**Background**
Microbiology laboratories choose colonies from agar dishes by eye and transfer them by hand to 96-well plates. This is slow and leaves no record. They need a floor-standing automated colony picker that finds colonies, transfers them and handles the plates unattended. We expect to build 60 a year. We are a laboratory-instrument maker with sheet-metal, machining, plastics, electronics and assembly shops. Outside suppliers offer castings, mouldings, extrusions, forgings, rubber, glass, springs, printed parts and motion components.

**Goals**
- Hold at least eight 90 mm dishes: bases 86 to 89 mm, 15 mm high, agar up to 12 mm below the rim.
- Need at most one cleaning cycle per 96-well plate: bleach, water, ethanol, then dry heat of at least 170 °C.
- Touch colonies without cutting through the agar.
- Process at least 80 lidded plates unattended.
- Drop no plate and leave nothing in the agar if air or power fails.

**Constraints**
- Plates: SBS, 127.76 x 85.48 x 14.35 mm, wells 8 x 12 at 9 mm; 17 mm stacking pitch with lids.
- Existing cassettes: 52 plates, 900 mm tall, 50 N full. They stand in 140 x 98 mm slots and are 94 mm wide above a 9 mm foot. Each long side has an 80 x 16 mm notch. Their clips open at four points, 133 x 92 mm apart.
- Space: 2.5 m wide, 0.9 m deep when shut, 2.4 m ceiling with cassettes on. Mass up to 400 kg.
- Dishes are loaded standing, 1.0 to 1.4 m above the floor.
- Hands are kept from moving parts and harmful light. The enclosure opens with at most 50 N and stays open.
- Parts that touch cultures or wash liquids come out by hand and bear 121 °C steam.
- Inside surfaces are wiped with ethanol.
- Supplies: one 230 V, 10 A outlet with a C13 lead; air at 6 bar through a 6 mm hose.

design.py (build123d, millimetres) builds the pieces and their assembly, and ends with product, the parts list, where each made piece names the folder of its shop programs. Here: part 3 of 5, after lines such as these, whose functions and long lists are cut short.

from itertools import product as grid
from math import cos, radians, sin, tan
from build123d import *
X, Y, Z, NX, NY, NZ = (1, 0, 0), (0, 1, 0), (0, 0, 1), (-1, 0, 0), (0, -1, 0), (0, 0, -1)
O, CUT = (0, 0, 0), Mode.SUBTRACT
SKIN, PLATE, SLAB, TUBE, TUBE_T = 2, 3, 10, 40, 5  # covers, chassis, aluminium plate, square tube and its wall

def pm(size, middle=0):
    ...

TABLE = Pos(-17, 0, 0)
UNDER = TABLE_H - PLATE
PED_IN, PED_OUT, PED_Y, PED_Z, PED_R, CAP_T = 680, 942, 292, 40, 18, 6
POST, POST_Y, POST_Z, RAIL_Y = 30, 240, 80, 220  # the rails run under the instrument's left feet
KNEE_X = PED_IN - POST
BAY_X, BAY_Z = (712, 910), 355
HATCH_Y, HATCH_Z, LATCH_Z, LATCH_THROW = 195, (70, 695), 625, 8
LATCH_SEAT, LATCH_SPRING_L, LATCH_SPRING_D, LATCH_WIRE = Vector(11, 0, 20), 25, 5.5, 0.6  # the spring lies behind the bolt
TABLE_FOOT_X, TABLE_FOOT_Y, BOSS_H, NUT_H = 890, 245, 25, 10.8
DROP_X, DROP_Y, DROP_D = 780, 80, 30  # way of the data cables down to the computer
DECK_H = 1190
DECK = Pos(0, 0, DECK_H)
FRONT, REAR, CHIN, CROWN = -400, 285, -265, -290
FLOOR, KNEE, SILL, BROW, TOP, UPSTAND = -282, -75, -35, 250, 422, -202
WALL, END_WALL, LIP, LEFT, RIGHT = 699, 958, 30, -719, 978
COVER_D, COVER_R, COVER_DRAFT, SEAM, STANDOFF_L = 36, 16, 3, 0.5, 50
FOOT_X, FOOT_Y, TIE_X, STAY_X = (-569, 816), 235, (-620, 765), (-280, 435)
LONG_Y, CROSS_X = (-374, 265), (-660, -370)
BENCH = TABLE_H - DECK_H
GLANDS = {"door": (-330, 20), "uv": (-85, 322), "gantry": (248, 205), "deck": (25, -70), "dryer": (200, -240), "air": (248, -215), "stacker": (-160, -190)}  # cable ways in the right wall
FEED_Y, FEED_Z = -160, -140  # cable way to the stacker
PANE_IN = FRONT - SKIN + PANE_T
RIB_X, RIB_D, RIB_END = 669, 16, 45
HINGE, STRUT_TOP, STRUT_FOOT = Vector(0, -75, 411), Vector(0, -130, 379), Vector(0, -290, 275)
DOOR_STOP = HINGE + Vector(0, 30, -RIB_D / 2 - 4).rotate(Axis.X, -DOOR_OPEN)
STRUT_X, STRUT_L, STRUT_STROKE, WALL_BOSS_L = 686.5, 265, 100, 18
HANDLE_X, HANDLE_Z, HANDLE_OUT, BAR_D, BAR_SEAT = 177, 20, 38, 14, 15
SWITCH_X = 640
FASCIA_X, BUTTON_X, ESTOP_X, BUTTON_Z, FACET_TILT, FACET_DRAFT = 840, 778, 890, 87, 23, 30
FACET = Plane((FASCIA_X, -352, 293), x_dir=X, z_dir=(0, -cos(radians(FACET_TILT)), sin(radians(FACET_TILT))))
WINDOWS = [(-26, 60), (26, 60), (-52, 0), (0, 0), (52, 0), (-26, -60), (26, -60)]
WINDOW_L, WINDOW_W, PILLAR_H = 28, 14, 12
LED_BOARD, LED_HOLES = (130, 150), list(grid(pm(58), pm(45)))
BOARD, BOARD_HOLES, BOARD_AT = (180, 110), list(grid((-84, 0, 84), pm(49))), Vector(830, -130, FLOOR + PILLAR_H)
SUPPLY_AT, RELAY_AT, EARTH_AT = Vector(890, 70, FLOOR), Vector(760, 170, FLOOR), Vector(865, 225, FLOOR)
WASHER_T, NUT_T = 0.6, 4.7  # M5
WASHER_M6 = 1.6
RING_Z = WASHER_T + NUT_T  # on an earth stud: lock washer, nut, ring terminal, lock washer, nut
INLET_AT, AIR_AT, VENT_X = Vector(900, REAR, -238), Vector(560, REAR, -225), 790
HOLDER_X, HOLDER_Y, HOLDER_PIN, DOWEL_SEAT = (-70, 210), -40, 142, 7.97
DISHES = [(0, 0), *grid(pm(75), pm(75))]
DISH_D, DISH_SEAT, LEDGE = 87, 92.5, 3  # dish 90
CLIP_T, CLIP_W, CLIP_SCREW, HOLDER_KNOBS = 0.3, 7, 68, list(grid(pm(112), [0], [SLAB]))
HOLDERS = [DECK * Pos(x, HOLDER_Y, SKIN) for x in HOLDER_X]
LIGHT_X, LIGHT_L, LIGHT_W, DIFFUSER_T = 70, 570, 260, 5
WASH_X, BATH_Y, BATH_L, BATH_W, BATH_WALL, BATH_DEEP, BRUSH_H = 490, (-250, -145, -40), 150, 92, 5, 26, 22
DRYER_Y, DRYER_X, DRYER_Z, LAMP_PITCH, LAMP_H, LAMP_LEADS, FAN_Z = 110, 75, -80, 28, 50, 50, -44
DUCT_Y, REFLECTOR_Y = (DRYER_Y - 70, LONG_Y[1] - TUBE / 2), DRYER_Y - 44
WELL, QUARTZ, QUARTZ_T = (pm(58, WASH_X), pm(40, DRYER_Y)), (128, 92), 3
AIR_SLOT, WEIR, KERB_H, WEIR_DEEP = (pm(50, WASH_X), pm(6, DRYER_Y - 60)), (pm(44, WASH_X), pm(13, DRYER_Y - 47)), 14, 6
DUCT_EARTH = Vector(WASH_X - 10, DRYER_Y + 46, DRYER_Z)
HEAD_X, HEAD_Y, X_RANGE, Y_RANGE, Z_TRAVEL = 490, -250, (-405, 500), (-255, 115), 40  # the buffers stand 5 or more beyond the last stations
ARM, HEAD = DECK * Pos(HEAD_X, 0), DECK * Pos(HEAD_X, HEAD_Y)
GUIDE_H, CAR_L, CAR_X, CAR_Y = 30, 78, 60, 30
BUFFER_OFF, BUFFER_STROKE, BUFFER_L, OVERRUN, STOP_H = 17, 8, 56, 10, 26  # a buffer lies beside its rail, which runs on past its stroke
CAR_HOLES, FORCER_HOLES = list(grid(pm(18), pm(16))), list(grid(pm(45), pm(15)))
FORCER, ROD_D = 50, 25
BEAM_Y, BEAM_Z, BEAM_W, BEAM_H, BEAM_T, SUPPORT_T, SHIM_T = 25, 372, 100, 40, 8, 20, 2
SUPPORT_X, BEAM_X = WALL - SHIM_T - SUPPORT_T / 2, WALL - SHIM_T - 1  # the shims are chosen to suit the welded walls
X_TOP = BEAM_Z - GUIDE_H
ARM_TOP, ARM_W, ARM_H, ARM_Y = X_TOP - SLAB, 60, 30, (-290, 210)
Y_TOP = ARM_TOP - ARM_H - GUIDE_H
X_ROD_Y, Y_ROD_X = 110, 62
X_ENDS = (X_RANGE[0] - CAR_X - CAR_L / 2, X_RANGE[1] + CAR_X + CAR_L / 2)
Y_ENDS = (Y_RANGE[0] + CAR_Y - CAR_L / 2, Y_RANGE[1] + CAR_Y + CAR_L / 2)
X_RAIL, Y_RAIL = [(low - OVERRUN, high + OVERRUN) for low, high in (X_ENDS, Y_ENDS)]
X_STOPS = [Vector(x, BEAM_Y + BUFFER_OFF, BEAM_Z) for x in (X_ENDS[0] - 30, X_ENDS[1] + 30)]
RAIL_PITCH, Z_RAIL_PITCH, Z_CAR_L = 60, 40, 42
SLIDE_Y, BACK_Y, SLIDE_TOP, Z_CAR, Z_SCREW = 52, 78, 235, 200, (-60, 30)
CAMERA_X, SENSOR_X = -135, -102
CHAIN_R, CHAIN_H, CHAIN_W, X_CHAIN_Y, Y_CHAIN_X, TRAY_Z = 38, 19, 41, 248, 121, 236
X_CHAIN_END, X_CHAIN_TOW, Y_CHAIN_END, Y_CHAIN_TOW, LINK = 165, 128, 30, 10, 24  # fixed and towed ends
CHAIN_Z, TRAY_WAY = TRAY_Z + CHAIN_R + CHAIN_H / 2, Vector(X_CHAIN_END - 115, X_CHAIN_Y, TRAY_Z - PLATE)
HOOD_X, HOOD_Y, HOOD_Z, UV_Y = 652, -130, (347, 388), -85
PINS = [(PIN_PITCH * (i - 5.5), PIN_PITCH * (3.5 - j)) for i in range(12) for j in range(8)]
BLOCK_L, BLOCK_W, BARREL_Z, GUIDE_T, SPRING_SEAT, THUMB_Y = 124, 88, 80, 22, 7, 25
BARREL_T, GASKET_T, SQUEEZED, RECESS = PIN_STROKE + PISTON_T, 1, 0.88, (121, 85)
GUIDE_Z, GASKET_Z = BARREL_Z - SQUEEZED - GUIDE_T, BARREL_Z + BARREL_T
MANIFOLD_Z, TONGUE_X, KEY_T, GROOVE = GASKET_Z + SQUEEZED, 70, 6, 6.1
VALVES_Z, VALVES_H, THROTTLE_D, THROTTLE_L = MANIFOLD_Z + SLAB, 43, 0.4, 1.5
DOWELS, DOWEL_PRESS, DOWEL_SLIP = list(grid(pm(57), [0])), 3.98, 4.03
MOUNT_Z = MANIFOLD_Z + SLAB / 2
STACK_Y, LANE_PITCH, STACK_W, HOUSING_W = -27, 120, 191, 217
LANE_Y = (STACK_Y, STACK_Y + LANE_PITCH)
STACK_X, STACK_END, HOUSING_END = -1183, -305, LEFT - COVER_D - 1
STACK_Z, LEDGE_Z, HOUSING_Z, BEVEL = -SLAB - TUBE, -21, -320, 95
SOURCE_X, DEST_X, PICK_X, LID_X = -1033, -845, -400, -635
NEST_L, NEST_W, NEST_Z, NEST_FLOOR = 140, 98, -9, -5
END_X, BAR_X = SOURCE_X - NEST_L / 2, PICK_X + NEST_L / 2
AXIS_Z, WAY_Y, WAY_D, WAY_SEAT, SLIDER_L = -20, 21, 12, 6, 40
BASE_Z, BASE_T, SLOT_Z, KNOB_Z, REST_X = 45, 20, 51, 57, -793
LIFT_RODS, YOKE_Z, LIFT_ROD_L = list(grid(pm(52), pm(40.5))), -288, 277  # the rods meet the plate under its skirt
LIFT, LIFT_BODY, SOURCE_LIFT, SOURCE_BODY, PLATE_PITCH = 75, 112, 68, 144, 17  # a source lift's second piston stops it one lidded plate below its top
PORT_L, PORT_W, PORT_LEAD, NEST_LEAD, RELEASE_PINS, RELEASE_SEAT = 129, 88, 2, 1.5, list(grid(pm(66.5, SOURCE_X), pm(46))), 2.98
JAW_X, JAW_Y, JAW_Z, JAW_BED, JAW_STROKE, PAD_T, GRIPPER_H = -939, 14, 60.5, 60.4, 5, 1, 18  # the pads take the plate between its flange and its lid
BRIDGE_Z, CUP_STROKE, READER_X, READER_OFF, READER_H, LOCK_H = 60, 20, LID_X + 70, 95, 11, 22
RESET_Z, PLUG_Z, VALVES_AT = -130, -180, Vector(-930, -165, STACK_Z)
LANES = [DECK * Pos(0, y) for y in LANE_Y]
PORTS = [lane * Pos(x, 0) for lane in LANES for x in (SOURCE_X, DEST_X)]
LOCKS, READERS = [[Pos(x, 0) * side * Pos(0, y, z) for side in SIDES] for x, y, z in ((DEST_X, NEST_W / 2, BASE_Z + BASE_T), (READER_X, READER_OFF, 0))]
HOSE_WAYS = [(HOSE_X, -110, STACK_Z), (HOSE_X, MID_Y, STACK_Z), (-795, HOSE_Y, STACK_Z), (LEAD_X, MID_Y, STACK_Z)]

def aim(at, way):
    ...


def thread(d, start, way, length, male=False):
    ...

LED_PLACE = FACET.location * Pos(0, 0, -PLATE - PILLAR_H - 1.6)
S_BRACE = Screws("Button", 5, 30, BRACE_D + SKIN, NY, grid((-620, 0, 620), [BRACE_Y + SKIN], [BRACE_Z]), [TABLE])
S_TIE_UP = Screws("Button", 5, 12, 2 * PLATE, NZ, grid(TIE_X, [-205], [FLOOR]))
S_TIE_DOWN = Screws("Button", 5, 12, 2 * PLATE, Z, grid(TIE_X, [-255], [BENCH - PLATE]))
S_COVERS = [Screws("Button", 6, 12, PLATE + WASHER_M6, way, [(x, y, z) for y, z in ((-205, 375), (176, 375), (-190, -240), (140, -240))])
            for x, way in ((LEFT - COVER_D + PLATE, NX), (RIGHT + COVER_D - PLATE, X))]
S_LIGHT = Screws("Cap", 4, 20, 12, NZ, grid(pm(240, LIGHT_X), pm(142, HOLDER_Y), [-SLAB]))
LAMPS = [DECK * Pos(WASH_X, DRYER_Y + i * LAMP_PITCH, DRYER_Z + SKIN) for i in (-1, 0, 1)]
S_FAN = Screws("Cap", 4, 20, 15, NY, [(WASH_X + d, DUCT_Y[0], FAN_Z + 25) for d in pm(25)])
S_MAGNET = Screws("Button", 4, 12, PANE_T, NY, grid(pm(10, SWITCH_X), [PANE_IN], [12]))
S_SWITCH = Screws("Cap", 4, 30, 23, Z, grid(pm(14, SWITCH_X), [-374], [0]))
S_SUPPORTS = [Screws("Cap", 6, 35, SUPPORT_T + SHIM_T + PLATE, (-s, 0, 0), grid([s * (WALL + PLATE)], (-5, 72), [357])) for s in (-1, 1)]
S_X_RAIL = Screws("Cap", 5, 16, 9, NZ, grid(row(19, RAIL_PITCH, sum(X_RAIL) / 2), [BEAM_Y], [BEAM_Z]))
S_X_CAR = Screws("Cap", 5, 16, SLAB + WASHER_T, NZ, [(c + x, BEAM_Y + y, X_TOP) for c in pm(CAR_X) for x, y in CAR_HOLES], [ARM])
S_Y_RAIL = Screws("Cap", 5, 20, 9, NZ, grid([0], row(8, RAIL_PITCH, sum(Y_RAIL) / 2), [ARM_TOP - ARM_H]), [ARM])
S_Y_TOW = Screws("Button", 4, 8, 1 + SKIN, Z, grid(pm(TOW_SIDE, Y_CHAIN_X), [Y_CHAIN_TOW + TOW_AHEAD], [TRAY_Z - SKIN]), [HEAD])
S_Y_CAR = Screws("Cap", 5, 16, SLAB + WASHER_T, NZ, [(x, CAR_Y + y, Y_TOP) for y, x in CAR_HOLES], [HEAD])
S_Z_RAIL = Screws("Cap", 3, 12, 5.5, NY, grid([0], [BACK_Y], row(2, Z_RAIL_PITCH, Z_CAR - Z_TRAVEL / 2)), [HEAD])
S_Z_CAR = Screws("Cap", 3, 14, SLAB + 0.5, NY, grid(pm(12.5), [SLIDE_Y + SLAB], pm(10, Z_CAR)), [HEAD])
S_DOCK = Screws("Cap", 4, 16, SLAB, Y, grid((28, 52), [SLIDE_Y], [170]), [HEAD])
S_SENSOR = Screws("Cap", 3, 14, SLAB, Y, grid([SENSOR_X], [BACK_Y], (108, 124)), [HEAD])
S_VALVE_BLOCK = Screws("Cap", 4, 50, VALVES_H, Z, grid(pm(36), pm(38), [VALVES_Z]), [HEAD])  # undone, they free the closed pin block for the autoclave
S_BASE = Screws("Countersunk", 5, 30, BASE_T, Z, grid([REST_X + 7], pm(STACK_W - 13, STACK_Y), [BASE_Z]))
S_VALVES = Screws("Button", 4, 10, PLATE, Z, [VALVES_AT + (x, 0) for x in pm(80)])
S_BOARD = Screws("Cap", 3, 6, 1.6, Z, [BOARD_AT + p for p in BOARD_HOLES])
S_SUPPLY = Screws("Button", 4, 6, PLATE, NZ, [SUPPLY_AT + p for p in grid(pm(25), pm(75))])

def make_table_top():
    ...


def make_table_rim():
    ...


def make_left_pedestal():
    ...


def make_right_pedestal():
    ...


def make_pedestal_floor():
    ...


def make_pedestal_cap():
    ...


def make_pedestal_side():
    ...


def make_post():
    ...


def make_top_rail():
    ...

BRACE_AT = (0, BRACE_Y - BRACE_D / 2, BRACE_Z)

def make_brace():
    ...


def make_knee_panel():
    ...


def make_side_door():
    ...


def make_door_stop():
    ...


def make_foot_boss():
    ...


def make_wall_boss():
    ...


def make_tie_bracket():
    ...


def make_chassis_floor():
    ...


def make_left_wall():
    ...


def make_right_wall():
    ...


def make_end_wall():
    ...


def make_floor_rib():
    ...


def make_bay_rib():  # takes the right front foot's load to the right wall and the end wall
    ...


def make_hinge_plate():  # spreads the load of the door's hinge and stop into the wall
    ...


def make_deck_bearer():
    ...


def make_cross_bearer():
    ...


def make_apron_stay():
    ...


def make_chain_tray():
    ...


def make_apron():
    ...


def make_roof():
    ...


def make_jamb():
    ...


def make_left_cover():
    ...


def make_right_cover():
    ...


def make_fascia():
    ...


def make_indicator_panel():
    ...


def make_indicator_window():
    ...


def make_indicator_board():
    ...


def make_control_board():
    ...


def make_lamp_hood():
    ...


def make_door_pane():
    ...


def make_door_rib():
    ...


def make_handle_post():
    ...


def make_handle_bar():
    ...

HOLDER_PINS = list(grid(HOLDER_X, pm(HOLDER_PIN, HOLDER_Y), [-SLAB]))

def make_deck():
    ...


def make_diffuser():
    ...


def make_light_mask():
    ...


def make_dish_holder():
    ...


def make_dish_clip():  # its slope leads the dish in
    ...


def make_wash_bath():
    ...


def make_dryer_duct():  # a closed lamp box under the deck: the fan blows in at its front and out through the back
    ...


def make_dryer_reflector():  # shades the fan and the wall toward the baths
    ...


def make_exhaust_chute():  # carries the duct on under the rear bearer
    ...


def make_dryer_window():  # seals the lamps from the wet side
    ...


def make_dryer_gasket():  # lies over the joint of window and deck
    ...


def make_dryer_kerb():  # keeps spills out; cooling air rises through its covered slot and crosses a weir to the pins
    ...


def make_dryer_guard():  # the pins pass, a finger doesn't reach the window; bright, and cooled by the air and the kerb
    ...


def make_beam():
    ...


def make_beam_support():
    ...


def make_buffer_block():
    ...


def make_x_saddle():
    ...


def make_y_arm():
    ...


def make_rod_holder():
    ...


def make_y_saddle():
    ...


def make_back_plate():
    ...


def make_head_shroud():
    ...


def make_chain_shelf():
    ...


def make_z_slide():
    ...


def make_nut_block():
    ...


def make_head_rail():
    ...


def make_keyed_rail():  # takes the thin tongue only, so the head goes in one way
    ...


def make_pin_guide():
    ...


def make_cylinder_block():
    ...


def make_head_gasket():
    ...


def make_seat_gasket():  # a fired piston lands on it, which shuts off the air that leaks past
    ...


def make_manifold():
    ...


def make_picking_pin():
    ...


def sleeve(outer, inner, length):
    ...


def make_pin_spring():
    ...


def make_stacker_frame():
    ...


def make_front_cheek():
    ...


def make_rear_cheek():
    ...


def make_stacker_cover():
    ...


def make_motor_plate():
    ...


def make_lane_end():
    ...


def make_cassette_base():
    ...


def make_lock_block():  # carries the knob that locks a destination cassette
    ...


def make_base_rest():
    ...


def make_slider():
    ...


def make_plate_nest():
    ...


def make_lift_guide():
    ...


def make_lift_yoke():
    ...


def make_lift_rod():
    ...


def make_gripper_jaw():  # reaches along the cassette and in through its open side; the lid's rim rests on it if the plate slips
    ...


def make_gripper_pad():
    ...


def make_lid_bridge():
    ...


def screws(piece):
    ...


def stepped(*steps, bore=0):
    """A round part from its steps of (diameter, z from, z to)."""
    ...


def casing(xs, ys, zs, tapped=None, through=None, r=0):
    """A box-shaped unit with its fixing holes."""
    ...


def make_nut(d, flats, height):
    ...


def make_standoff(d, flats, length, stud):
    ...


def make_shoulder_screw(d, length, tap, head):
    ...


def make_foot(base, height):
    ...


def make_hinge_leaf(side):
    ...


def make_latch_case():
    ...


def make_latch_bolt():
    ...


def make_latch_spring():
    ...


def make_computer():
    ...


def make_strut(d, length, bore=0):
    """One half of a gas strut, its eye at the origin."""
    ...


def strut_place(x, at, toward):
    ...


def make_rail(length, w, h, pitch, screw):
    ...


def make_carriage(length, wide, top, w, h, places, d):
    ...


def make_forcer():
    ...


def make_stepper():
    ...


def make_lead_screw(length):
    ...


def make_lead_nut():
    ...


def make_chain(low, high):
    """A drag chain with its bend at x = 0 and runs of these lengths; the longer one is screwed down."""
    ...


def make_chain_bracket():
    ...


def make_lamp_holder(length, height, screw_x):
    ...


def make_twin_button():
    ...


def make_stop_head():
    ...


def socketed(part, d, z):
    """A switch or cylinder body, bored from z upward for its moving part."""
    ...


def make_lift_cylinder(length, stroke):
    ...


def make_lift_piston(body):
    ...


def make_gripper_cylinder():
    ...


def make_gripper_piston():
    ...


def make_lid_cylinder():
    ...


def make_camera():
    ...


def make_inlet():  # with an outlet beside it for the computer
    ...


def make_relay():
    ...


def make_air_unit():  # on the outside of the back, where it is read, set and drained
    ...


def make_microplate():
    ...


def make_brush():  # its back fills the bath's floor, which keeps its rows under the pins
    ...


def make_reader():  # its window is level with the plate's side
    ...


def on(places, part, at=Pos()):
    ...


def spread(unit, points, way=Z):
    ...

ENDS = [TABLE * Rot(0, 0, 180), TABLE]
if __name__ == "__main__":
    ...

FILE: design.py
    TABLE_FEET = spread(TABLE, grid(pm(TABLE_FOOT_X), pm(TABLE_FOOT_Y), [0]))
    FEET = spread(DECK, grid(FOOT_X, pm(FOOT_Y), [FLOOR - PLATE]))
    HATCH, LATCH = TABLE * Pos(-PED_OUT, HATCH_Y - 2.5, 110), TABLE * Pos(-PED_OUT, 0, LATCH_Z)
    BUTTON, ESTOP = [DECK * Pos(x, FRONT - PLATE, BUTTON_Z) * Rot(90, 0, 0) for x in (BUTTON_X, ESTOP_X)]
    RESETS = spread(DECK, grid([STACK_X - SKIN], LANE_Y, [RESET_Z]), NX)
    PLUGS = spread(DECK, [(STACK_X - SKIN, STACK_Y - LANE_PITCH, RESET_Z), *grid([STACK_X - SKIN], (STACK_Y - LANE_PITCH, *LANE_Y), [PLUG_Z])], NX)
    DOWN, ALONG_X, ALONG_Y, UPRIGHT = Rot(180, 0, 0), Rot(0, 90, 0), Rot(0, 0, 90), Plane(O, x_dir=Z, z_dir=NY).location
    EARTHS = [DECK * Pos(EARTH_AT), DECK * Pos(DUCT_EARTH) * DOWN]
    EARTH_WASHERS = [p * Pos(0, 0, z) for p in EARTHS for z in (0, RING_Z + 1)]
    KNOBS = [lane * aim((END_X, 0, KNOB_Z), NX) for lane in LANES] + [lock * aim((0, 0, LOCK_H - 7), Y) for lock in LOCKS]
    JAWS = [lane * Pos(0, 0, JAW_Z + PLATE / 2) * Rot(a, 0, 0) for lane in LANES for a in (180, 0)]
    X_BEND, Y_BEND = HEAD_X + X_CHAIN_TOW + LINK, HEAD_Y + Y_CHAIN_TOW - LINK
    LANE_MOTOR, Z_MOTOR = Pos(END_X - SLAB, 0, AXIS_Z) * ALONG_X, HEAD * Pos(*Z_SCREW, Y_TOP) * DOWN
    LANE_SCREW_L, Z_SCREW_L, Z_HOLES = BAR_X - END_X + 2 * SLAB, 110, list(grid(pm(10), pm(12.5)))

    def inward(point, x):
        """A place on each side of the chamber, facing its middle."""
        return [DECK * aim(point + (s * x, 0), (-s, 0, 0)) for s in (-1, 1)]

    assembly = Compound(children=[
        TABLE * make_table_top(),  # Table top
        *on(ENDS, make_table_rim()),  # Table rim
        ENDS[0] * make_left_pedestal(),  # Left pedestal
        ENDS[1] * make_right_pedestal(),  # Right pedestal
        *on([end * Pos(0, 0, PED_Z) for end in ENDS] + [TABLE * Pos(0, 0, BAY_Z - CAP_T)], make_pedestal_floor()),  # Pedestal floor
        *on(ENDS, make_pedestal_cap()),  # Pedestal cap
        *on(ENDS, make_pedestal_side()),  # Pedestal side
        *on(spread(TABLE, grid(pm(KNEE_X + POST / 2), pm(POST_Y), [POST_Z])), make_post()),  # Post
        *on(spread(TABLE, grid([0], pm(RAIL_Y), [UNDER - TUBE / 2])), make_top_rail()),  # Top rail
        TABLE * Pos(BRACE_AT) * make_brace(),  # Brace
        TABLE * make_knee_panel(),  # Knee panel
        TABLE * make_side_door(),  # Side door
        TABLE * make_door_stop(),  # Door stop
        HATCH * make_hinge_leaf(1),  # Fixed hinge leaf
        HATCH * make_hinge_leaf(-1),  # Moving hinge leaf
        LATCH * make_latch_case(),  # Latch case
        LATCH * make_latch_bolt(),  # Latch bolt
        LATCH * Pos(LATCH_SEAT) * make_latch_spring(),  # Latch spring
        TABLE * Pos(BAY_X[0] + 3, 7 - PED_Y, BAY_Z) * make_computer(),  # Computer
        *on([p * Pos(0, 0, PED_Z + CAP_T) for p in TABLE_FEET] + [p * DOWN for p in FEET], make_foot_boss()),  # Foot boss
        *on(TABLE_FEET + [p * Pos(0, 0, BENCH - FLOOR + PLATE) for p in FEET], make_foot(44, 66)),  # Levelling foot
        *on([p * Pos(0, 0, PED_Z) for p in TABLE_FEET] + [p * Pos(0, 0, -BOSS_H) for p in FEET], make_nut(12, 18, NUT_H), DOWN),  # Lock nut
        *on(spread(DECK, grid(TIE_X, [0], [0])), make_tie_bracket()),  # Tie bracket
        DECK * make_chassis_floor(),  # Chassis floor
        DECK * make_left_wall(),  # Left wall
        DECK * make_right_wall(),  # Right wall
        DECK * make_end_wall(),  # End wall
        DECK * make_floor_rib(),  # Floor rib
        DECK * make_bay_rib(),  # Bay rib
        *on(spread(DECK, grid((-WALL, WALL - CAP_T), [0], [0])), make_hinge_plate()),  # Hinge plate
        *on(spread(DECK, grid([0], LONG_Y, [STACK_Z + TUBE / 2])), make_deck_bearer()),  # Deck bearer
        *on(spread(DECK, grid(CROSS_X, [0], [STACK_Z - TUBE / 2])), make_cross_bearer()),  # Cross bearer
        *on(spread(DECK, grid(STAY_X, [0], [0])), make_apron_stay()),  # Apron stay
        DECK * make_chain_tray(),  # Chain tray
        DECK * make_exhaust_chute(),  # Exhaust chute
        *on(inward(HINGE, WALL - CAP_T) + inward(DOOR_STOP, WALL - CAP_T) + [p for s in S_SUPPORTS for p in spread(DECK, s.points, -s.way)], make_wall_boss()),  # Wall boss
        DECK * make_apron(),  # Apron
        DECK * make_roof(),  # Roof
        DECK * make_jamb(),  # Jamb
        DECK * Pos(LEFT, 0) * make_left_cover(),  # Left cover
        DECK * Pos(RIGHT, 0) * make_right_cover(),  # Right cover
        *on([DECK * aim(p - s.way * STANDOFF_L, s.way) for s in S_COVERS for p in s.points], make_standoff(6, 10, STANDOFF_L, 6)),  # Cover standoff
        *on(spread(DECK, [(WALL, y, z) for y, z in GLANDS.values()] + [(-WALL - PLATE, FEED_Y, FEED_Z)], X)
            + [TABLE * Pos(DROP_X, DROP_Y, z) for z in (DECK_H + FLOOR - PLATE, UNDER)] + spread(DECK, [*HOSE_WAYS, TRAY_WAY]),
            stepped((DROP_D + 1.4, -3, 0), (DROP_D, 0, PLATE), (35, PLATE, PLATE + 2), bore=24)),  # Grommet
        DECK * make_fascia(),  # Fascia
        DECK * FACET.location * make_indicator_panel(),  # Indicator panel
        *on([DECK * FACET.location * Pos(p) for p in WINDOWS], make_indicator_window()),  # Indicator window
        *on([DECK * FACET.location * Pos(x, y, -PLATE) for x, y in LED_HOLES], stepped((6, -PILLAR_H, 0), (14, -1.5, 0), bore=3)),  # Bonded standoff
        DECK * LED_PLACE * make_indicator_board(),  # Indicator board
        BUTTON * make_twin_button(),  # Twin button
        BUTTON * Pos(0, 13) * stepped((21, 7, 11)),  # Start key
        BUTTON * Pos(0, -13) * stepped((21, 7, 13)),  # Stop key
        ESTOP * socketed(stepped((22, -45, 0), (60, 0, 1.5), (29, 1.5, 15)), 16, 1),  # Emergency stop
        ESTOP * make_stop_head(),  # Emergency stop head
        *on((BUTTON, ESTOP), make_nut(22, 28, 5), Pos(0, 0, -PLATE) * DOWN),  # Switch nut
        DECK * make_lamp_hood(),  # Lamp hood
        DECK * Pos(0, UV_Y, HOOD_Z[1]) * DOWN * make_lamp_holder(849, 22, 300),  # UV batten
        DECK * Pos(0, UV_Y, HOOD_Z[1] - 22) * ALONG_X * stepped((16, *pm(424.5)), (5, *pm(429))),  # UV tube
        DECK * make_door_pane(),  # Door pane
        *on(spread(DECK, grid(pm(RIB_X), [0], [0])), make_door_rib()),  # Door rib
        *on(inward(HINGE, RIB_X + SLAB / 2), sleeve(10.03, 8.03, SLAB)),  # Hinge bush
        *on(inward(HINGE, WALL - CAP_T - WALL_BOSS_L) + inward(DOOR_STOP, WALL - CAP_T - WALL_BOSS_L), make_shoulder_screw(8, 12, 6, 13)),  # Hinge pin
        *on([DECK * Pos(0, FRONT - SKIN, HANDLE_Z) * Rot(0, a, 0) for a in (180, 0)], make_handle_post(), Pos(HANDLE_X, 0)),  # Handle post
        DECK * Pos(0, FRONT - SKIN - HANDLE_OUT, HANDLE_Z) * make_handle_bar(),  # Handle bar
        *on([strut_place(x, STRUT_TOP, STRUT_FOOT) for x in pm(STRUT_X)], make_strut(15, 130, 6.2)),  # Gas spring tube
        *on([strut_place(x, STRUT_FOOT, STRUT_TOP) for x in pm(STRUT_X)], make_strut(6, 125)),  # Gas spring rod
        *on([p * DOWN for p in inward(STRUT_TOP, RIB_X + SLAB / 2)] + inward(STRUT_FOOT, WALL), make_shoulder_screw(6, 16, 5, 10)),  # Strut pin
        *on([p * DOWN for p in inward(STRUT_TOP, RIB_X + SLAB / 2)] + inward(STRUT_FOOT, WALL), sleeve(10, 6.1, 9)),  # Strut spacer
        *on([p * DOWN for p in inward(STRUT_FOOT, WALL + PLATE)] + [p * Pos(0, 0, WASHER_T) for p in EARTH_WASHERS] + spread(DECK, S_TIE_UP.points)
            + spread(DECK, S_TIE_DOWN.points[:1], NZ) + spread(TABLE, S_BRACE.points, Y), make_nut(5, 8, NUT_T)),  # Nut M5
        *on(EARTH_WASHERS + [p * DOWN for p in S_X_CAR.places + S_Y_CAR.places], sleeve(10, 5.3, WASHER_T)),  # Lock washer
        *on(S_Z_CAR.places, sleeve(7, 3.2, 0.5), DOWN),  # Washer M3
        *on([p for s in S_COVERS for p in s.places], sleeve(12, 6.4, WASHER_M6), DOWN),  # Washer M6

        *on(spread(DECK, grid(pm(500), [PANE_IN + 3], [-24]), Y), stepped((10, -3, 0))),  # Door bumper
        DECK * casing(pm(21, SWITCH_X), (PANE_IN, PANE_IN + 13), (2, 25), S_MAGNET),  # Door magnet
        DECK * casing(pm(21, SWITCH_X), pm(7, -374), (0, 23), through=S_SWITCH),  # Door switch
        DECK * make_deck(),  # Deck
        DECK * Pos(LIGHT_X, HOLDER_Y) * make_diffuser(),  # Diffuser
        DECK * make_light_mask(),  # Light mask
        DECK * casing(pm(LIGHT_L / 2, LIGHT_X), pm(150, HOLDER_Y), (-SLAB - 12, -SLAB), through=S_LIGHT),  # Light panel
        *on(spread(DECK, HOLDER_PINS), stepped((8, 0, 16))),  # Locating pin
        *on(HOLDERS, make_dish_holder()),  # Dish holder
        *on([holder * Pos(x, y, SLAB) for holder in HOLDERS for x, y in DISHES], make_dish_clip()),  # Dish clip
        *on([holder * Pos(p) for holder in HOLDERS for p in HOLDER_KNOBS], stepped((4, -8, 0), (8, 0, 6), (16, 6, 9.5))),  # Holder knob
        HOLDERS[0] * Pos(0, 0, LEDGE) * socketed(stepped((DISH_D, 0, 15)), DISH_D - 2, 5),  # Agar dish
        *on(spread(DECK, grid([WASH_X], BATH_Y, [0])), make_wash_bath()),  # Wash bath
        DECK * Pos(WASH_X, BATH_Y[0], -BATH_DEEP) * make_brush(),  # Brush
        DECK * make_dryer_duct(),  # Dryer duct
        DECK * make_dryer_reflector(),  # Dryer reflector
        DECK * Pos(WASH_X, DRYER_Y, -QUARTZ_T) * make_dryer_window(),  # Dryer window
        DECK * make_dryer_gasket(),  # Dryer gasket
        DECK * Pos(0, 0, SQUEEZED) * make_dryer_kerb(),  # Dryer kerb
        DECK * Pos(0, 0, SQUEEZED + KERB_H) * make_dryer_guard(),  # Dryer guard
        *on(LAMPS, make_lamp_holder(118, LAMP_H, 30)),  # Halogen holder
        *on(LAMPS, stepped((8, *pm(59)), (5, *pm(63))), Pos(0, 0, LAMP_H) * ALONG_X),  # Halogen lamp
        DECK * casing(pm(30, WASH_X), (DUCT_Y[0] - 15, DUCT_Y[0]), pm(30, FAN_Z), through=S_FAN),  # Dryer fan
        DECK * Pos(WASH_X, DRYER_Y + LAMP_PITCH / 2, DRYER_Z) * stepped((16, -12, 0), (4, 0, 6)),  # Thermal cut-out
        DECK * Pos(0, BEAM_Y, BEAM_Z) * make_beam(),  # Beam
        *on(spread(DECK, grid(pm(SUPPORT_X), [0], [0])), make_beam_support()),  # Beam support
        *on([p * Pos(0, 0, -SUPPORT_T - SHIM_T) for s in S_SUPPORTS for p in s.places], sleeve(18, 6.4, SHIM_T)),  # Shim
        DECK * Pos(sum(X_RAIL) / 2, BEAM_Y, BEAM_Z) * DOWN * make_rail(X_RAIL[1] - X_RAIL[0], 20, 17.5, RAIL_PITCH, S_X_RAIL),  # X rail
        *on(spread(ARM, grid(pm(CAR_X), [BEAM_Y], [BEAM_Z])), carriage := make_carriage(CAR_L, 44, GUIDE_H, 20, 17.5, CAR_HOLES, 5), DOWN),  # X carriage
        DECK * Pos(0, X_ROD_Y, X_TOP + FORCER / 2) * ALONG_X * stepped((ROD_D, *pm(BEAM_X))),  # X magnet rod
        ARM * Pos(0, X_ROD_Y, X_TOP) * make_forcer(),  # X motor
        *on(spread(DECK, X_STOPS), make_buffer_block()),  # Buffer block
        *on([DECK * aim((x, BEAM_Y + BUFFER_OFF, BEAM_Z - BUFFER_OFF), way) for x, way in zip(X_ENDS, (NX, X))]
            + [ARM * aim((-BUFFER_OFF, y, ARM_TOP - ARM_H - BUFFER_OFF), way) for y, way in zip(Y_ENDS, (NY, Y))],
            stepped((6, 0, BUFFER_STROKE), (10, BUFFER_STROKE, BUFFER_L))),  # Buffer
        *on([DECK * aim(p + Vector(way) * 10 - (0, 0, BUFFER_OFF), way) for p, way in zip(X_STOPS, (NX, X))]
            + [ARM * aim(Vector(way) * SLAB + (-BUFFER_OFF, y, ARM_TOP - ARM_H - BUFFER_OFF), way) for y, way in zip(ARM_Y, (NY, Y))],
            make_nut(10, 13, 3)),  # Buffer nut
        ARM * make_x_saddle(),  # X saddle
        ARM * make_y_arm(),  # Y arm
        *on(spread(ARM, [(0, ARM_Y[0], 0), (0, ARM_Y[1] + SLAB, 0)]), make_rod_holder()),  # Rod holder
        ARM * Pos(0, sum(Y_RAIL) / 2, ARM_TOP - ARM_H) * ALONG_Y * DOWN * make_rail(Y_RAIL[1] - Y_RAIL[0], 20, 17.5, RAIL_PITCH, S_Y_RAIL),  # Y rail
        HEAD * Pos(0, CAR_Y, ARM_TOP - ARM_H) * ALONG_Y * DOWN * carriage,  # Y carriage
        ARM * aim((Y_ROD_X, 0, Y_TOP + FORCER / 2), Y) * stepped((ROD_D, ARM_Y[0] - SLAB, ARM_Y[1] + SLAB)),  # Y magnet rod
        HEAD * Pos(Y_ROD_X, CAR_Y, Y_TOP) * ALONG_Y * make_forcer(),  # Y motor
        DECK * Pos(X_BEND, X_CHAIN_Y, CHAIN_Z) * Rot(0, 0, 180) * make_chain(X_BEND - X_CHAIN_END, LINK),  # X drag chain
        ARM * Pos(Y_CHAIN_X, Y_BEND, ARM_TOP - CHAIN_R - CHAIN_H / 2) * ALONG_Y * make_chain(LINK, Y_CHAIN_END - Y_BEND),  # Y drag chain
        *on([ARM * Pos(X_CHAIN_TOW, X_CHAIN_Y, ARM_TOP) * DOWN, HEAD * Pos(Y_CHAIN_X, Y_CHAIN_TOW, TRAY_Z) * Rot(0, 0, -90)], make_chain_bracket()),  # Chain bracket
        *on(spread(HEAD, S_Y_TOW.points, NZ), make_nut(4, 7, 3.2)),  # Nut M4
        HEAD * make_y_saddle(),  # Y saddle
        HEAD * make_back_plate(),  # Back plate
        HEAD * make_head_shroud(),  # Head shroud
        HEAD * make_chain_shelf(),  # Chain shelf
        HEAD * make_camera(),  # Camera
        HEAD * casing(pm(8, SENSOR_X), (BACK_Y - 24, BACK_Y), (85, 132), S_SENSOR),  # Height sensor
        Z_MOTOR * make_stepper(),  # Z motor
        Z_MOTOR * make_lead_screw(Z_SCREW_L),  # Z lead screw
        HEAD * Pos(*Z_SCREW, SLIDE_TOP) * make_lead_nut(),  # Z nut
        HEAD * Pos(0, BACK_Y, Z_CAR - Z_TRAVEL / 2) * UPRIGHT * make_rail(Z_CAR_L + Z_TRAVEL, 15, 10, Z_RAIL_PITCH, S_Z_RAIL),  # Z rail
        HEAD * Pos(0, BACK_Y, Z_CAR) * UPRIGHT * make_carriage(Z_CAR_L, 32, 16, 15, 10, Z_HOLES, 3),  # Z carriage
        HEAD * make_z_slide(),  # Z slide
        HEAD * make_nut_block(),  # Nut block
        HEAD * Pos(TONGUE_X, 0, MOUNT_Z) * make_head_rail(),  # Head rail
        HEAD * Pos(-TONGUE_X, 0, MOUNT_Z) * Rot(0, 180, 0) * make_keyed_rail(),  # Keyed rail
        HEAD * casing((20, 60), (BLOCK_W / 2, SLIDE_Y), (120, 182), S_DOCK),  # Head dock
        HEAD * Pos(TONGUE_X, THUMB_Y, MOUNT_Z) * ALONG_X * stepped((6, 0, 16), (12, 16, 26), (24, 26, 31)),  # Thumbscrew
        HEAD * Pos(0, 0, GUIDE_Z) * make_pin_guide(),  # Pin guide
        *on(spread(HEAD, [(x, y, BARREL_Z - 18) for x, y in DOWELS]), stepped((4, 0, 30))),  # Head dowel
        HEAD * Pos(0, 0, BARREL_Z - GASKET_T) * make_seat_gasket(),  # Seat gasket
        HEAD * Pos(0, 0, BARREL_Z) * make_cylinder_block(),  # Cylinder block
        HEAD * Pos(0, 0, GASKET_Z) * make_head_gasket(),  # Head gasket
        HEAD * Pos(0, 0, MANIFOLD_Z) * make_manifold(),  # Manifold
        HEAD * casing(pm(BLOCK_L / 2), pm(BLOCK_W / 2), (VALVES_Z, VALVES_Z + VALVES_H), through=S_VALVE_BLOCK, r=3),  # Valve block
        *on(spread(HEAD, [(x, y, GASKET_Z) for x, y in PINS]), make_picking_pin()),  # Picking pin
        *on(spread(HEAD, [(x, y, GUIDE_Z + SPRING_SEAT) for x, y in PINS]), make_pin_spring()),  # Pin spring
        DECK * make_stacker_frame(),  # Stacker frame
        DECK * make_front_cheek(),  # Front cheek
        DECK * make_rear_cheek(),  # Rear cheek
        DECK * make_stacker_cover(),  # Stacker cover
        DECK * make_motor_plate(),  # Motor plate
        DECK * make_lane_end(),  # Lane end
        DECK * make_cassette_base(),  # Cassette base
        *on(spread(DECK, [(REST_X, p.Y, 0) for p in S_BASE.points]), make_base_rest()),  # Base rest
        *on([lane * Pos(x, y, BASE_Z) for lane in LANES for x, y in RELEASE_PINS], stepped((3, 0, 12))),  # Release pin
        *on(LOCKS, make_lock_block()),  # Lock block
        *on(KNOBS, stepped((6, 0, SLAB + 3), (10, SLAB + 3, 38), (20, 38, 43))),  # Locking knob
        *on(RESETS, stepped((16, -24, 0), (19, 0, 1.5))),  # Reset button
        *on(PLUGS, stepped((17, -SKIN - 1.5, -SKIN), (16, -SKIN, 0), (19, 0, 1))),  # Hole plug
        *on([p * Pos(0, 0, -SKIN) for p in RESETS] + [lane * Pos(LID_X, 0, BRIDGE_Z) for lane in LANES], make_nut(16, 19, 3), DOWN),  # Panel nut
        *on(LANES, make_stepper(), LANE_MOTOR),  # Lane motor
        *on(LANES, make_lead_screw(LANE_SCREW_L), LANE_MOTOR),  # Lane lead screw
        *on(LANES, make_lead_nut(), Pos(PICK_X - SLIDER_L / 2, 0, AXIS_Z) * Rot(0, -90, 0)),  # Lane nut
        *on(LANES, sleeve(10.03, 6.03, SLAB), Pos(BAR_X, 0, AXIS_Z) * ALONG_X),  # Lane bush
        *on([lane * Pos(0, y, AXIS_Z) for lane in LANES for y in pm(WAY_Y)], stepped((WAY_D, END_X - WAY_SEAT + 0.1, BAR_X + WAY_SEAT - 0.1)), ALONG_X),  # Guide shaft
        *on(LANES, make_slider(), Pos(PICK_X, 0)),  # Slider
        *on(LANES, make_plate_nest(), Pos(PICK_X, 0)),  # Plate nest
        LANES[0] * Pos(PICK_X, 0, NEST_FLOOR) * make_microplate(),  # Microplate
        *on(PORTS, make_lift_guide(), Pos(0, 0, STACK_Z - SLAB)),  # Lift guide
        *on(PORTS[::2], make_lift_cylinder(SOURCE_BODY, SOURCE_LIFT), Pos(0, 0, STACK_Z - SLAB)),  # Source cylinder
        *on(PORTS[::2], make_lift_piston(SOURCE_BODY), Pos(0, 0, YOKE_Z + SLAB)),  # Source piston
        *on(PORTS[1::2], make_lift_cylinder(LIFT_BODY, LIFT), Pos(0, 0, STACK_Z - SLAB)),  # Lift cylinder
        *on(PORTS[1::2], make_lift_piston(LIFT_BODY), Pos(0, 0, YOKE_Z + SLAB)),  # Lift piston
        *on(PORTS, make_lift_yoke(), Pos(0, 0, YOKE_Z)),  # Lift yoke
        *on([port * Pos(x, y, YOKE_Z) for port in PORTS for x, y in LIFT_RODS], make_lift_rod()),  # Lift rod
        *on(LANES, make_gripper_cylinder()),  # Gripper cylinder
        *on([lane * Pos(JAW_X, y) for lane in LANES for y in pm(JAW_Y)], make_gripper_piston()),  # Gripper piston
        *on(JAWS, make_gripper_jaw()),  # Gripper jaw
        *on(JAWS, make_gripper_pad()),  # Gripper pad
        DECK * make_lid_bridge(),  # Lid bridge
        *on(LANES, make_lid_cylinder(), Pos(LID_X, 0, BRIDGE_Z + SKIN)),  # Lid lifter
        *on(LANES, stepped((15, -39, -36), (6, -36, CUP_STROKE), (9.9, *pm(2, CUP_STROKE))), Pos(LID_X, 0, BRIDGE_Z + SKIN)),  # Suction cup
        *on(READERS, make_reader()),  # Barcode reader
        DECK * casing(pm(90, VALVES_AT.X), pm(25, VALVES_AT.Y), (STACK_Z - 55, STACK_Z), S_VALVES),  # Valve terminal
        DECK * Pos(AIR_AT) * make_air_unit(),  # Air unit
        DECK * Pos(INLET_AT) * make_inlet(),  # Mains inlet
        DECK * casing(pm(57.5, SUPPLY_AT.X), pm(107.5, SUPPLY_AT.Y), (FLOOR, FLOOR + 30), S_SUPPLY),  # Power supply
        DECK * Pos(RELAY_AT) * make_relay(),  # Dryer relay
        *on(spread(DECK, [p - (0, 0, PILLAR_H) for p in S_BOARD.points]), make_standoff(3, 5.5, PILLAR_H, 5)),  # Board standoff
        DECK * Pos(BOARD_AT) * make_control_board(),  # Control board
        *screws("Button screw M4x6"),  # Button screw M4x6
        *screws("Button screw M4x8"),  # Button screw M4x8
        *screws("Button screw M4x10"),  # Button screw M4x10
        *screws("Button screw M4x12"),  # Button screw M4x12
        *screws("Button screw M5x12"),  # Button screw M5x12
        *screws("Button screw M5x20"),  # Button screw M5x20
        *screws("Button screw M5x30"),  # Button screw M5x30
        *screws("Button screw M6x12"),  # Button screw M6x12
        *screws("Cap screw M3x6"),  # Cap screw M3x6
        *screws("Cap screw M3x8"),  # Cap screw M3x8
        *screws("Cap screw M3x10"),  # Cap screw M3x10
        *screws("Cap screw M3x12"),  # Cap screw M3x12
        *screws("Cap screw M3x14"),  # Cap screw M3x14
        *screws("Cap screw M4x16"),  # Cap screw M4x16
        *screws("Cap screw M4x20"),  # Cap screw M4x20
        *screws("Cap screw M4x25"),  # Cap screw M4x25
        *screws("Cap screw M4x30"),  # Cap screw M4x30
        *screws("Cap screw M4x50"),  # Cap screw M4x50
        *screws("Cap screw M5x16"),  # Cap screw M5x16
        *screws("Cap screw M5x20"),  # Cap screw M5x20
        *screws("Cap screw M6x10"),  # Cap screw M6x10
        *screws("Cap screw M6x20"),  # Cap screw M6x20
        *screws("Cap screw M6x35"),  # Cap screw M6x35
        *screws("Countersunk screw M3x14"),  # Countersunk screw M3x14
        *screws("Countersunk screw M4x12"),  # Countersunk screw M4x12
        *screws("Countersunk screw M5x30"),  # Countersunk screw M5x30
        *screws("Countersunk screw M5x35"),  # Countersunk screw M5x35
        *screws("Countersunk screw M5x16"),  # Countersunk screw M5x16
        *screws("Set screw M5x8"),  # Set screw M5x8
        *screws("Set screw M6x12"),  # Set screw M6x12
        *screws("Tapping screw ST4.2x16"),  # Tapping screw ST4.2x16
    ])

    def c(piece, first=1, last=None):
        """Names of copies: c("Post", 4) gives the first four, c("Post", 3, 4) the third and fourth."""
        return [f"{piece}-{i}" for i in (range(first, last + 1) if last else range(1, first + 1))]

    def one(*pieces):
        return [f"{piece}-1" for piece in pieces]

    def of(*sets):
        return [copy for s in sets for copy in s.copies]

    def put(copies, way=None, travel=None, **more):
        return {"put": [copies] if isinstance(copies, str) else copies, **({"from": way, "travel": travel} if way else {}), **more}

    def group(name, steps, way=None, travel=None, **more):
        return {"group": name, "steps": steps}, put("@" + name, way, travel, **more)

    def at(unit, *point):
        return (unit * Pos(*point)).position

    def join(kind, copies, others):
        """Joins each copy to its counterpart, or all to one."""
        return [[a, b, kind] for a, b in zip(copies, [others] * len(copies) if isinstance(others, str) else others)]

    def joint(name, kind, base, moves, place, axis, limits=None, **more):
        return {"name": name, "type": kind, "on": base, "moves": moves, "at": place, "axis": axis, **({"range": limits} if limits else {}), **more}

    def bought(pieces, name, material, finish, grams, threads=(), **more):
        return {p: {"bought": name, "material": material, "finish": finish, "grams": grams, **({"threads": threads} if threads else {}), **more} for p in pieces.split(", ")}

    def tapped(d, places, z, way, depth):
        return [thread(d, (x, y, z), way, depth) for x, y in places]

    def stud(d, low, high):
        return [thread(d, (0, 0, low), Z, high - low, True)]

    BLUE, PALE, GREY, BLACK = "#1b2c84 paint", "#d3cfc2 paint", "#47474a paint", "#161616 paint"
    STEEL, SHEET, INOX, ALU, ALU_SHEET = "mild steel S235", "steel DC01", "stainless steel 304", "aluminium 6061-T6", "aluminium 5052-H32"
    MADE = [
        (SHEET, BLACK, "Table top, Table rim, Left pedestal, Right pedestal, Pedestal side, Knee panel, Side door, Door stop"),
        (STEEL, BLACK, "Pedestal floor, Pedestal cap, Post, Top rail, Brace, Foot boss"),
        (SHEET, PALE, "Chassis floor, Left wall, Right wall, End wall, Apron stay, Exhaust chute"),
        (SHEET, GREY, "Chain tray"),
        (STEEL, PALE, "Deck bearer, Cross bearer, Floor rib, Bay rib, Hinge plate, Wall boss"),
        (SHEET, BLUE, "Lamp hood, Stacker frame, Front cheek, Rear cheek, Stacker cover"),
        (ALU_SHEET, PALE, "Apron"),
        (ALU_SHEET, GREY, "Roof"),
        (ALU_SHEET, BLACK, "Jamb, Light mask, Head shroud, Chain shelf, Lid bridge"),
        (ALU_SHEET, "aluminium", "Dryer guard"),
        (INOX, "stainless steel", "Tie bracket, Dryer duct, Dryer reflector, Pin spring, Lift rod, Gripper jaw"),
        ("stainless spring steel 301", "stainless steel", "Dish clip"),
        ("quartz glass", "clear", "Dryer window"),
        ("stainless steel 316", "stainless steel", "Picking pin"),
        (ALU, PALE, "Deck"),
        (ALU, "aluminium", "Door rib, Handle bar, Motor plate, Lane end, Base rest, Plate nest, Lift yoke, Lock block, Dryer kerb"),
        (ALU, "black anodised", "Beam, Beam support, X saddle, Y arm, Rod holder, Y saddle, Back plate, Z slide, Nut block, Head rail, "
                                          "Keyed rail, Buffer block, Pin guide, Cylinder block, Manifold, Cassette base"),
        ("ABS V0", "#1b2c84 plastic", "Left cover, Right cover"),
        ("ABS V0", "#d9d4c8 plastic", "Fascia"),
        ("polycarbonate", "#2a2c30 clear", "Door pane"),
        ("acrylic", "black plastic", "Indicator panel"),
        ("acrylic", "white plastic", "Indicator window"),
        ("polycarbonate", "white plastic", "Diffuser"),
        ("PA12", "#8d949e plastic", "Handle post"),
        ("acetal (POM)", "black plastic", "Dish holder, Slider, Lift guide"),
        ("PP", "black plastic", "Wash bath"),
        ("rubber NBR", "black rubber", "Gripper pad"),
        ("rubber EPDM", "black rubber", "Head gasket, Seat gasket"),
        ("silicone", "#b5482f rubber", "Dryer gasket"),
        ("FR4", "green", "Control board, Indicator board"),
    ]
    STANDARD = {"Cap": "ISO4762 M", "Button": "ISO7380 M", "Countersunk": "ISO10642 M", "Set": "ISO4026 M", "Tapping": "TAPPING "}
    GAS, HINGE_NAME, LATCH_NAME = "gas spring 6/15 with flat eyes, stroke 100, extended 265, 200 N, damped both ways", "piano hinge 40 x 1, 540 long, steel, undrilled", "flush slide latch, 50 x 110 cut-out, 10 N, with compression spring 0.6 N/mm, free length 34"
    TWIN, MUSHROOM = "twin push button 22 mm, 1 NO + 1 NC, 24 V 2 A", "emergency stop button 22 mm, twist release, 2 NC, with yellow disc"
    X_GUIDE, Y_GUIDE = [f"profile rail and carriage 20, {high - low:g} long, 17.8 kN" for low, high in (X_RAIL, Y_RAIL)]
    Z_GUIDE = f"profile rail and carriage miniature 15, {Z_CAR_L + Z_TRAVEL} long, 4.61 kN"
    X_DRIVE, Y_DRIVE = [f"tubular linear motor 60 N, air gap 2, with encoder and a drive that shorts the coils when off, 24 V 60 W, rod 25 x {n}"
                        for n in (2 * BEAM_X, ARM_Y[1] - ARM_Y[0] + 2 * SLAB)]
    Z_DRIVE, LANE_DRIVE = [f"lead screw stepper motor 17 with multi-turn absolute encoder and closed-loop driver, 24 V 15 W, {size}" for size in ("Tr8 x 2, 110 long", "Tr8 x 8, 793 long")]
    LIFTER = f"compact air cylinder ISO 21287 20 x {LIFT}, double-acting, long rod, with position transmitter, 141 N at 6 bar"
    FEEDER = f"three-position air cylinder 20, strokes {PLATE_PITCH} and {SOURCE_LIFT}, double-acting, with position transmitter, 141 N at 6 bar"
    GRIPPER = f"flat parallel air gripper, stroke 2 x {JAW_STROKE}, closed by its spring with 25 N, opened by air"
    SUCKER = f"vacuum lifting cylinder 10 x {CUP_STROKE}, spring return, with ejector, vacuum-holding valve and cup"
    UV, HALOGEN = "UV-C batten with ballast and T5 tube, 24 V 21 W", "halogen lamp 230 V 300 W in R7s bridge holder, 118 long"
    pieces = {
        **{name: {"folder": name.lower().replace(" ", "_"), "material": material, "finish": finish} for material, finish, names in MADE for name in names.split(", ")},
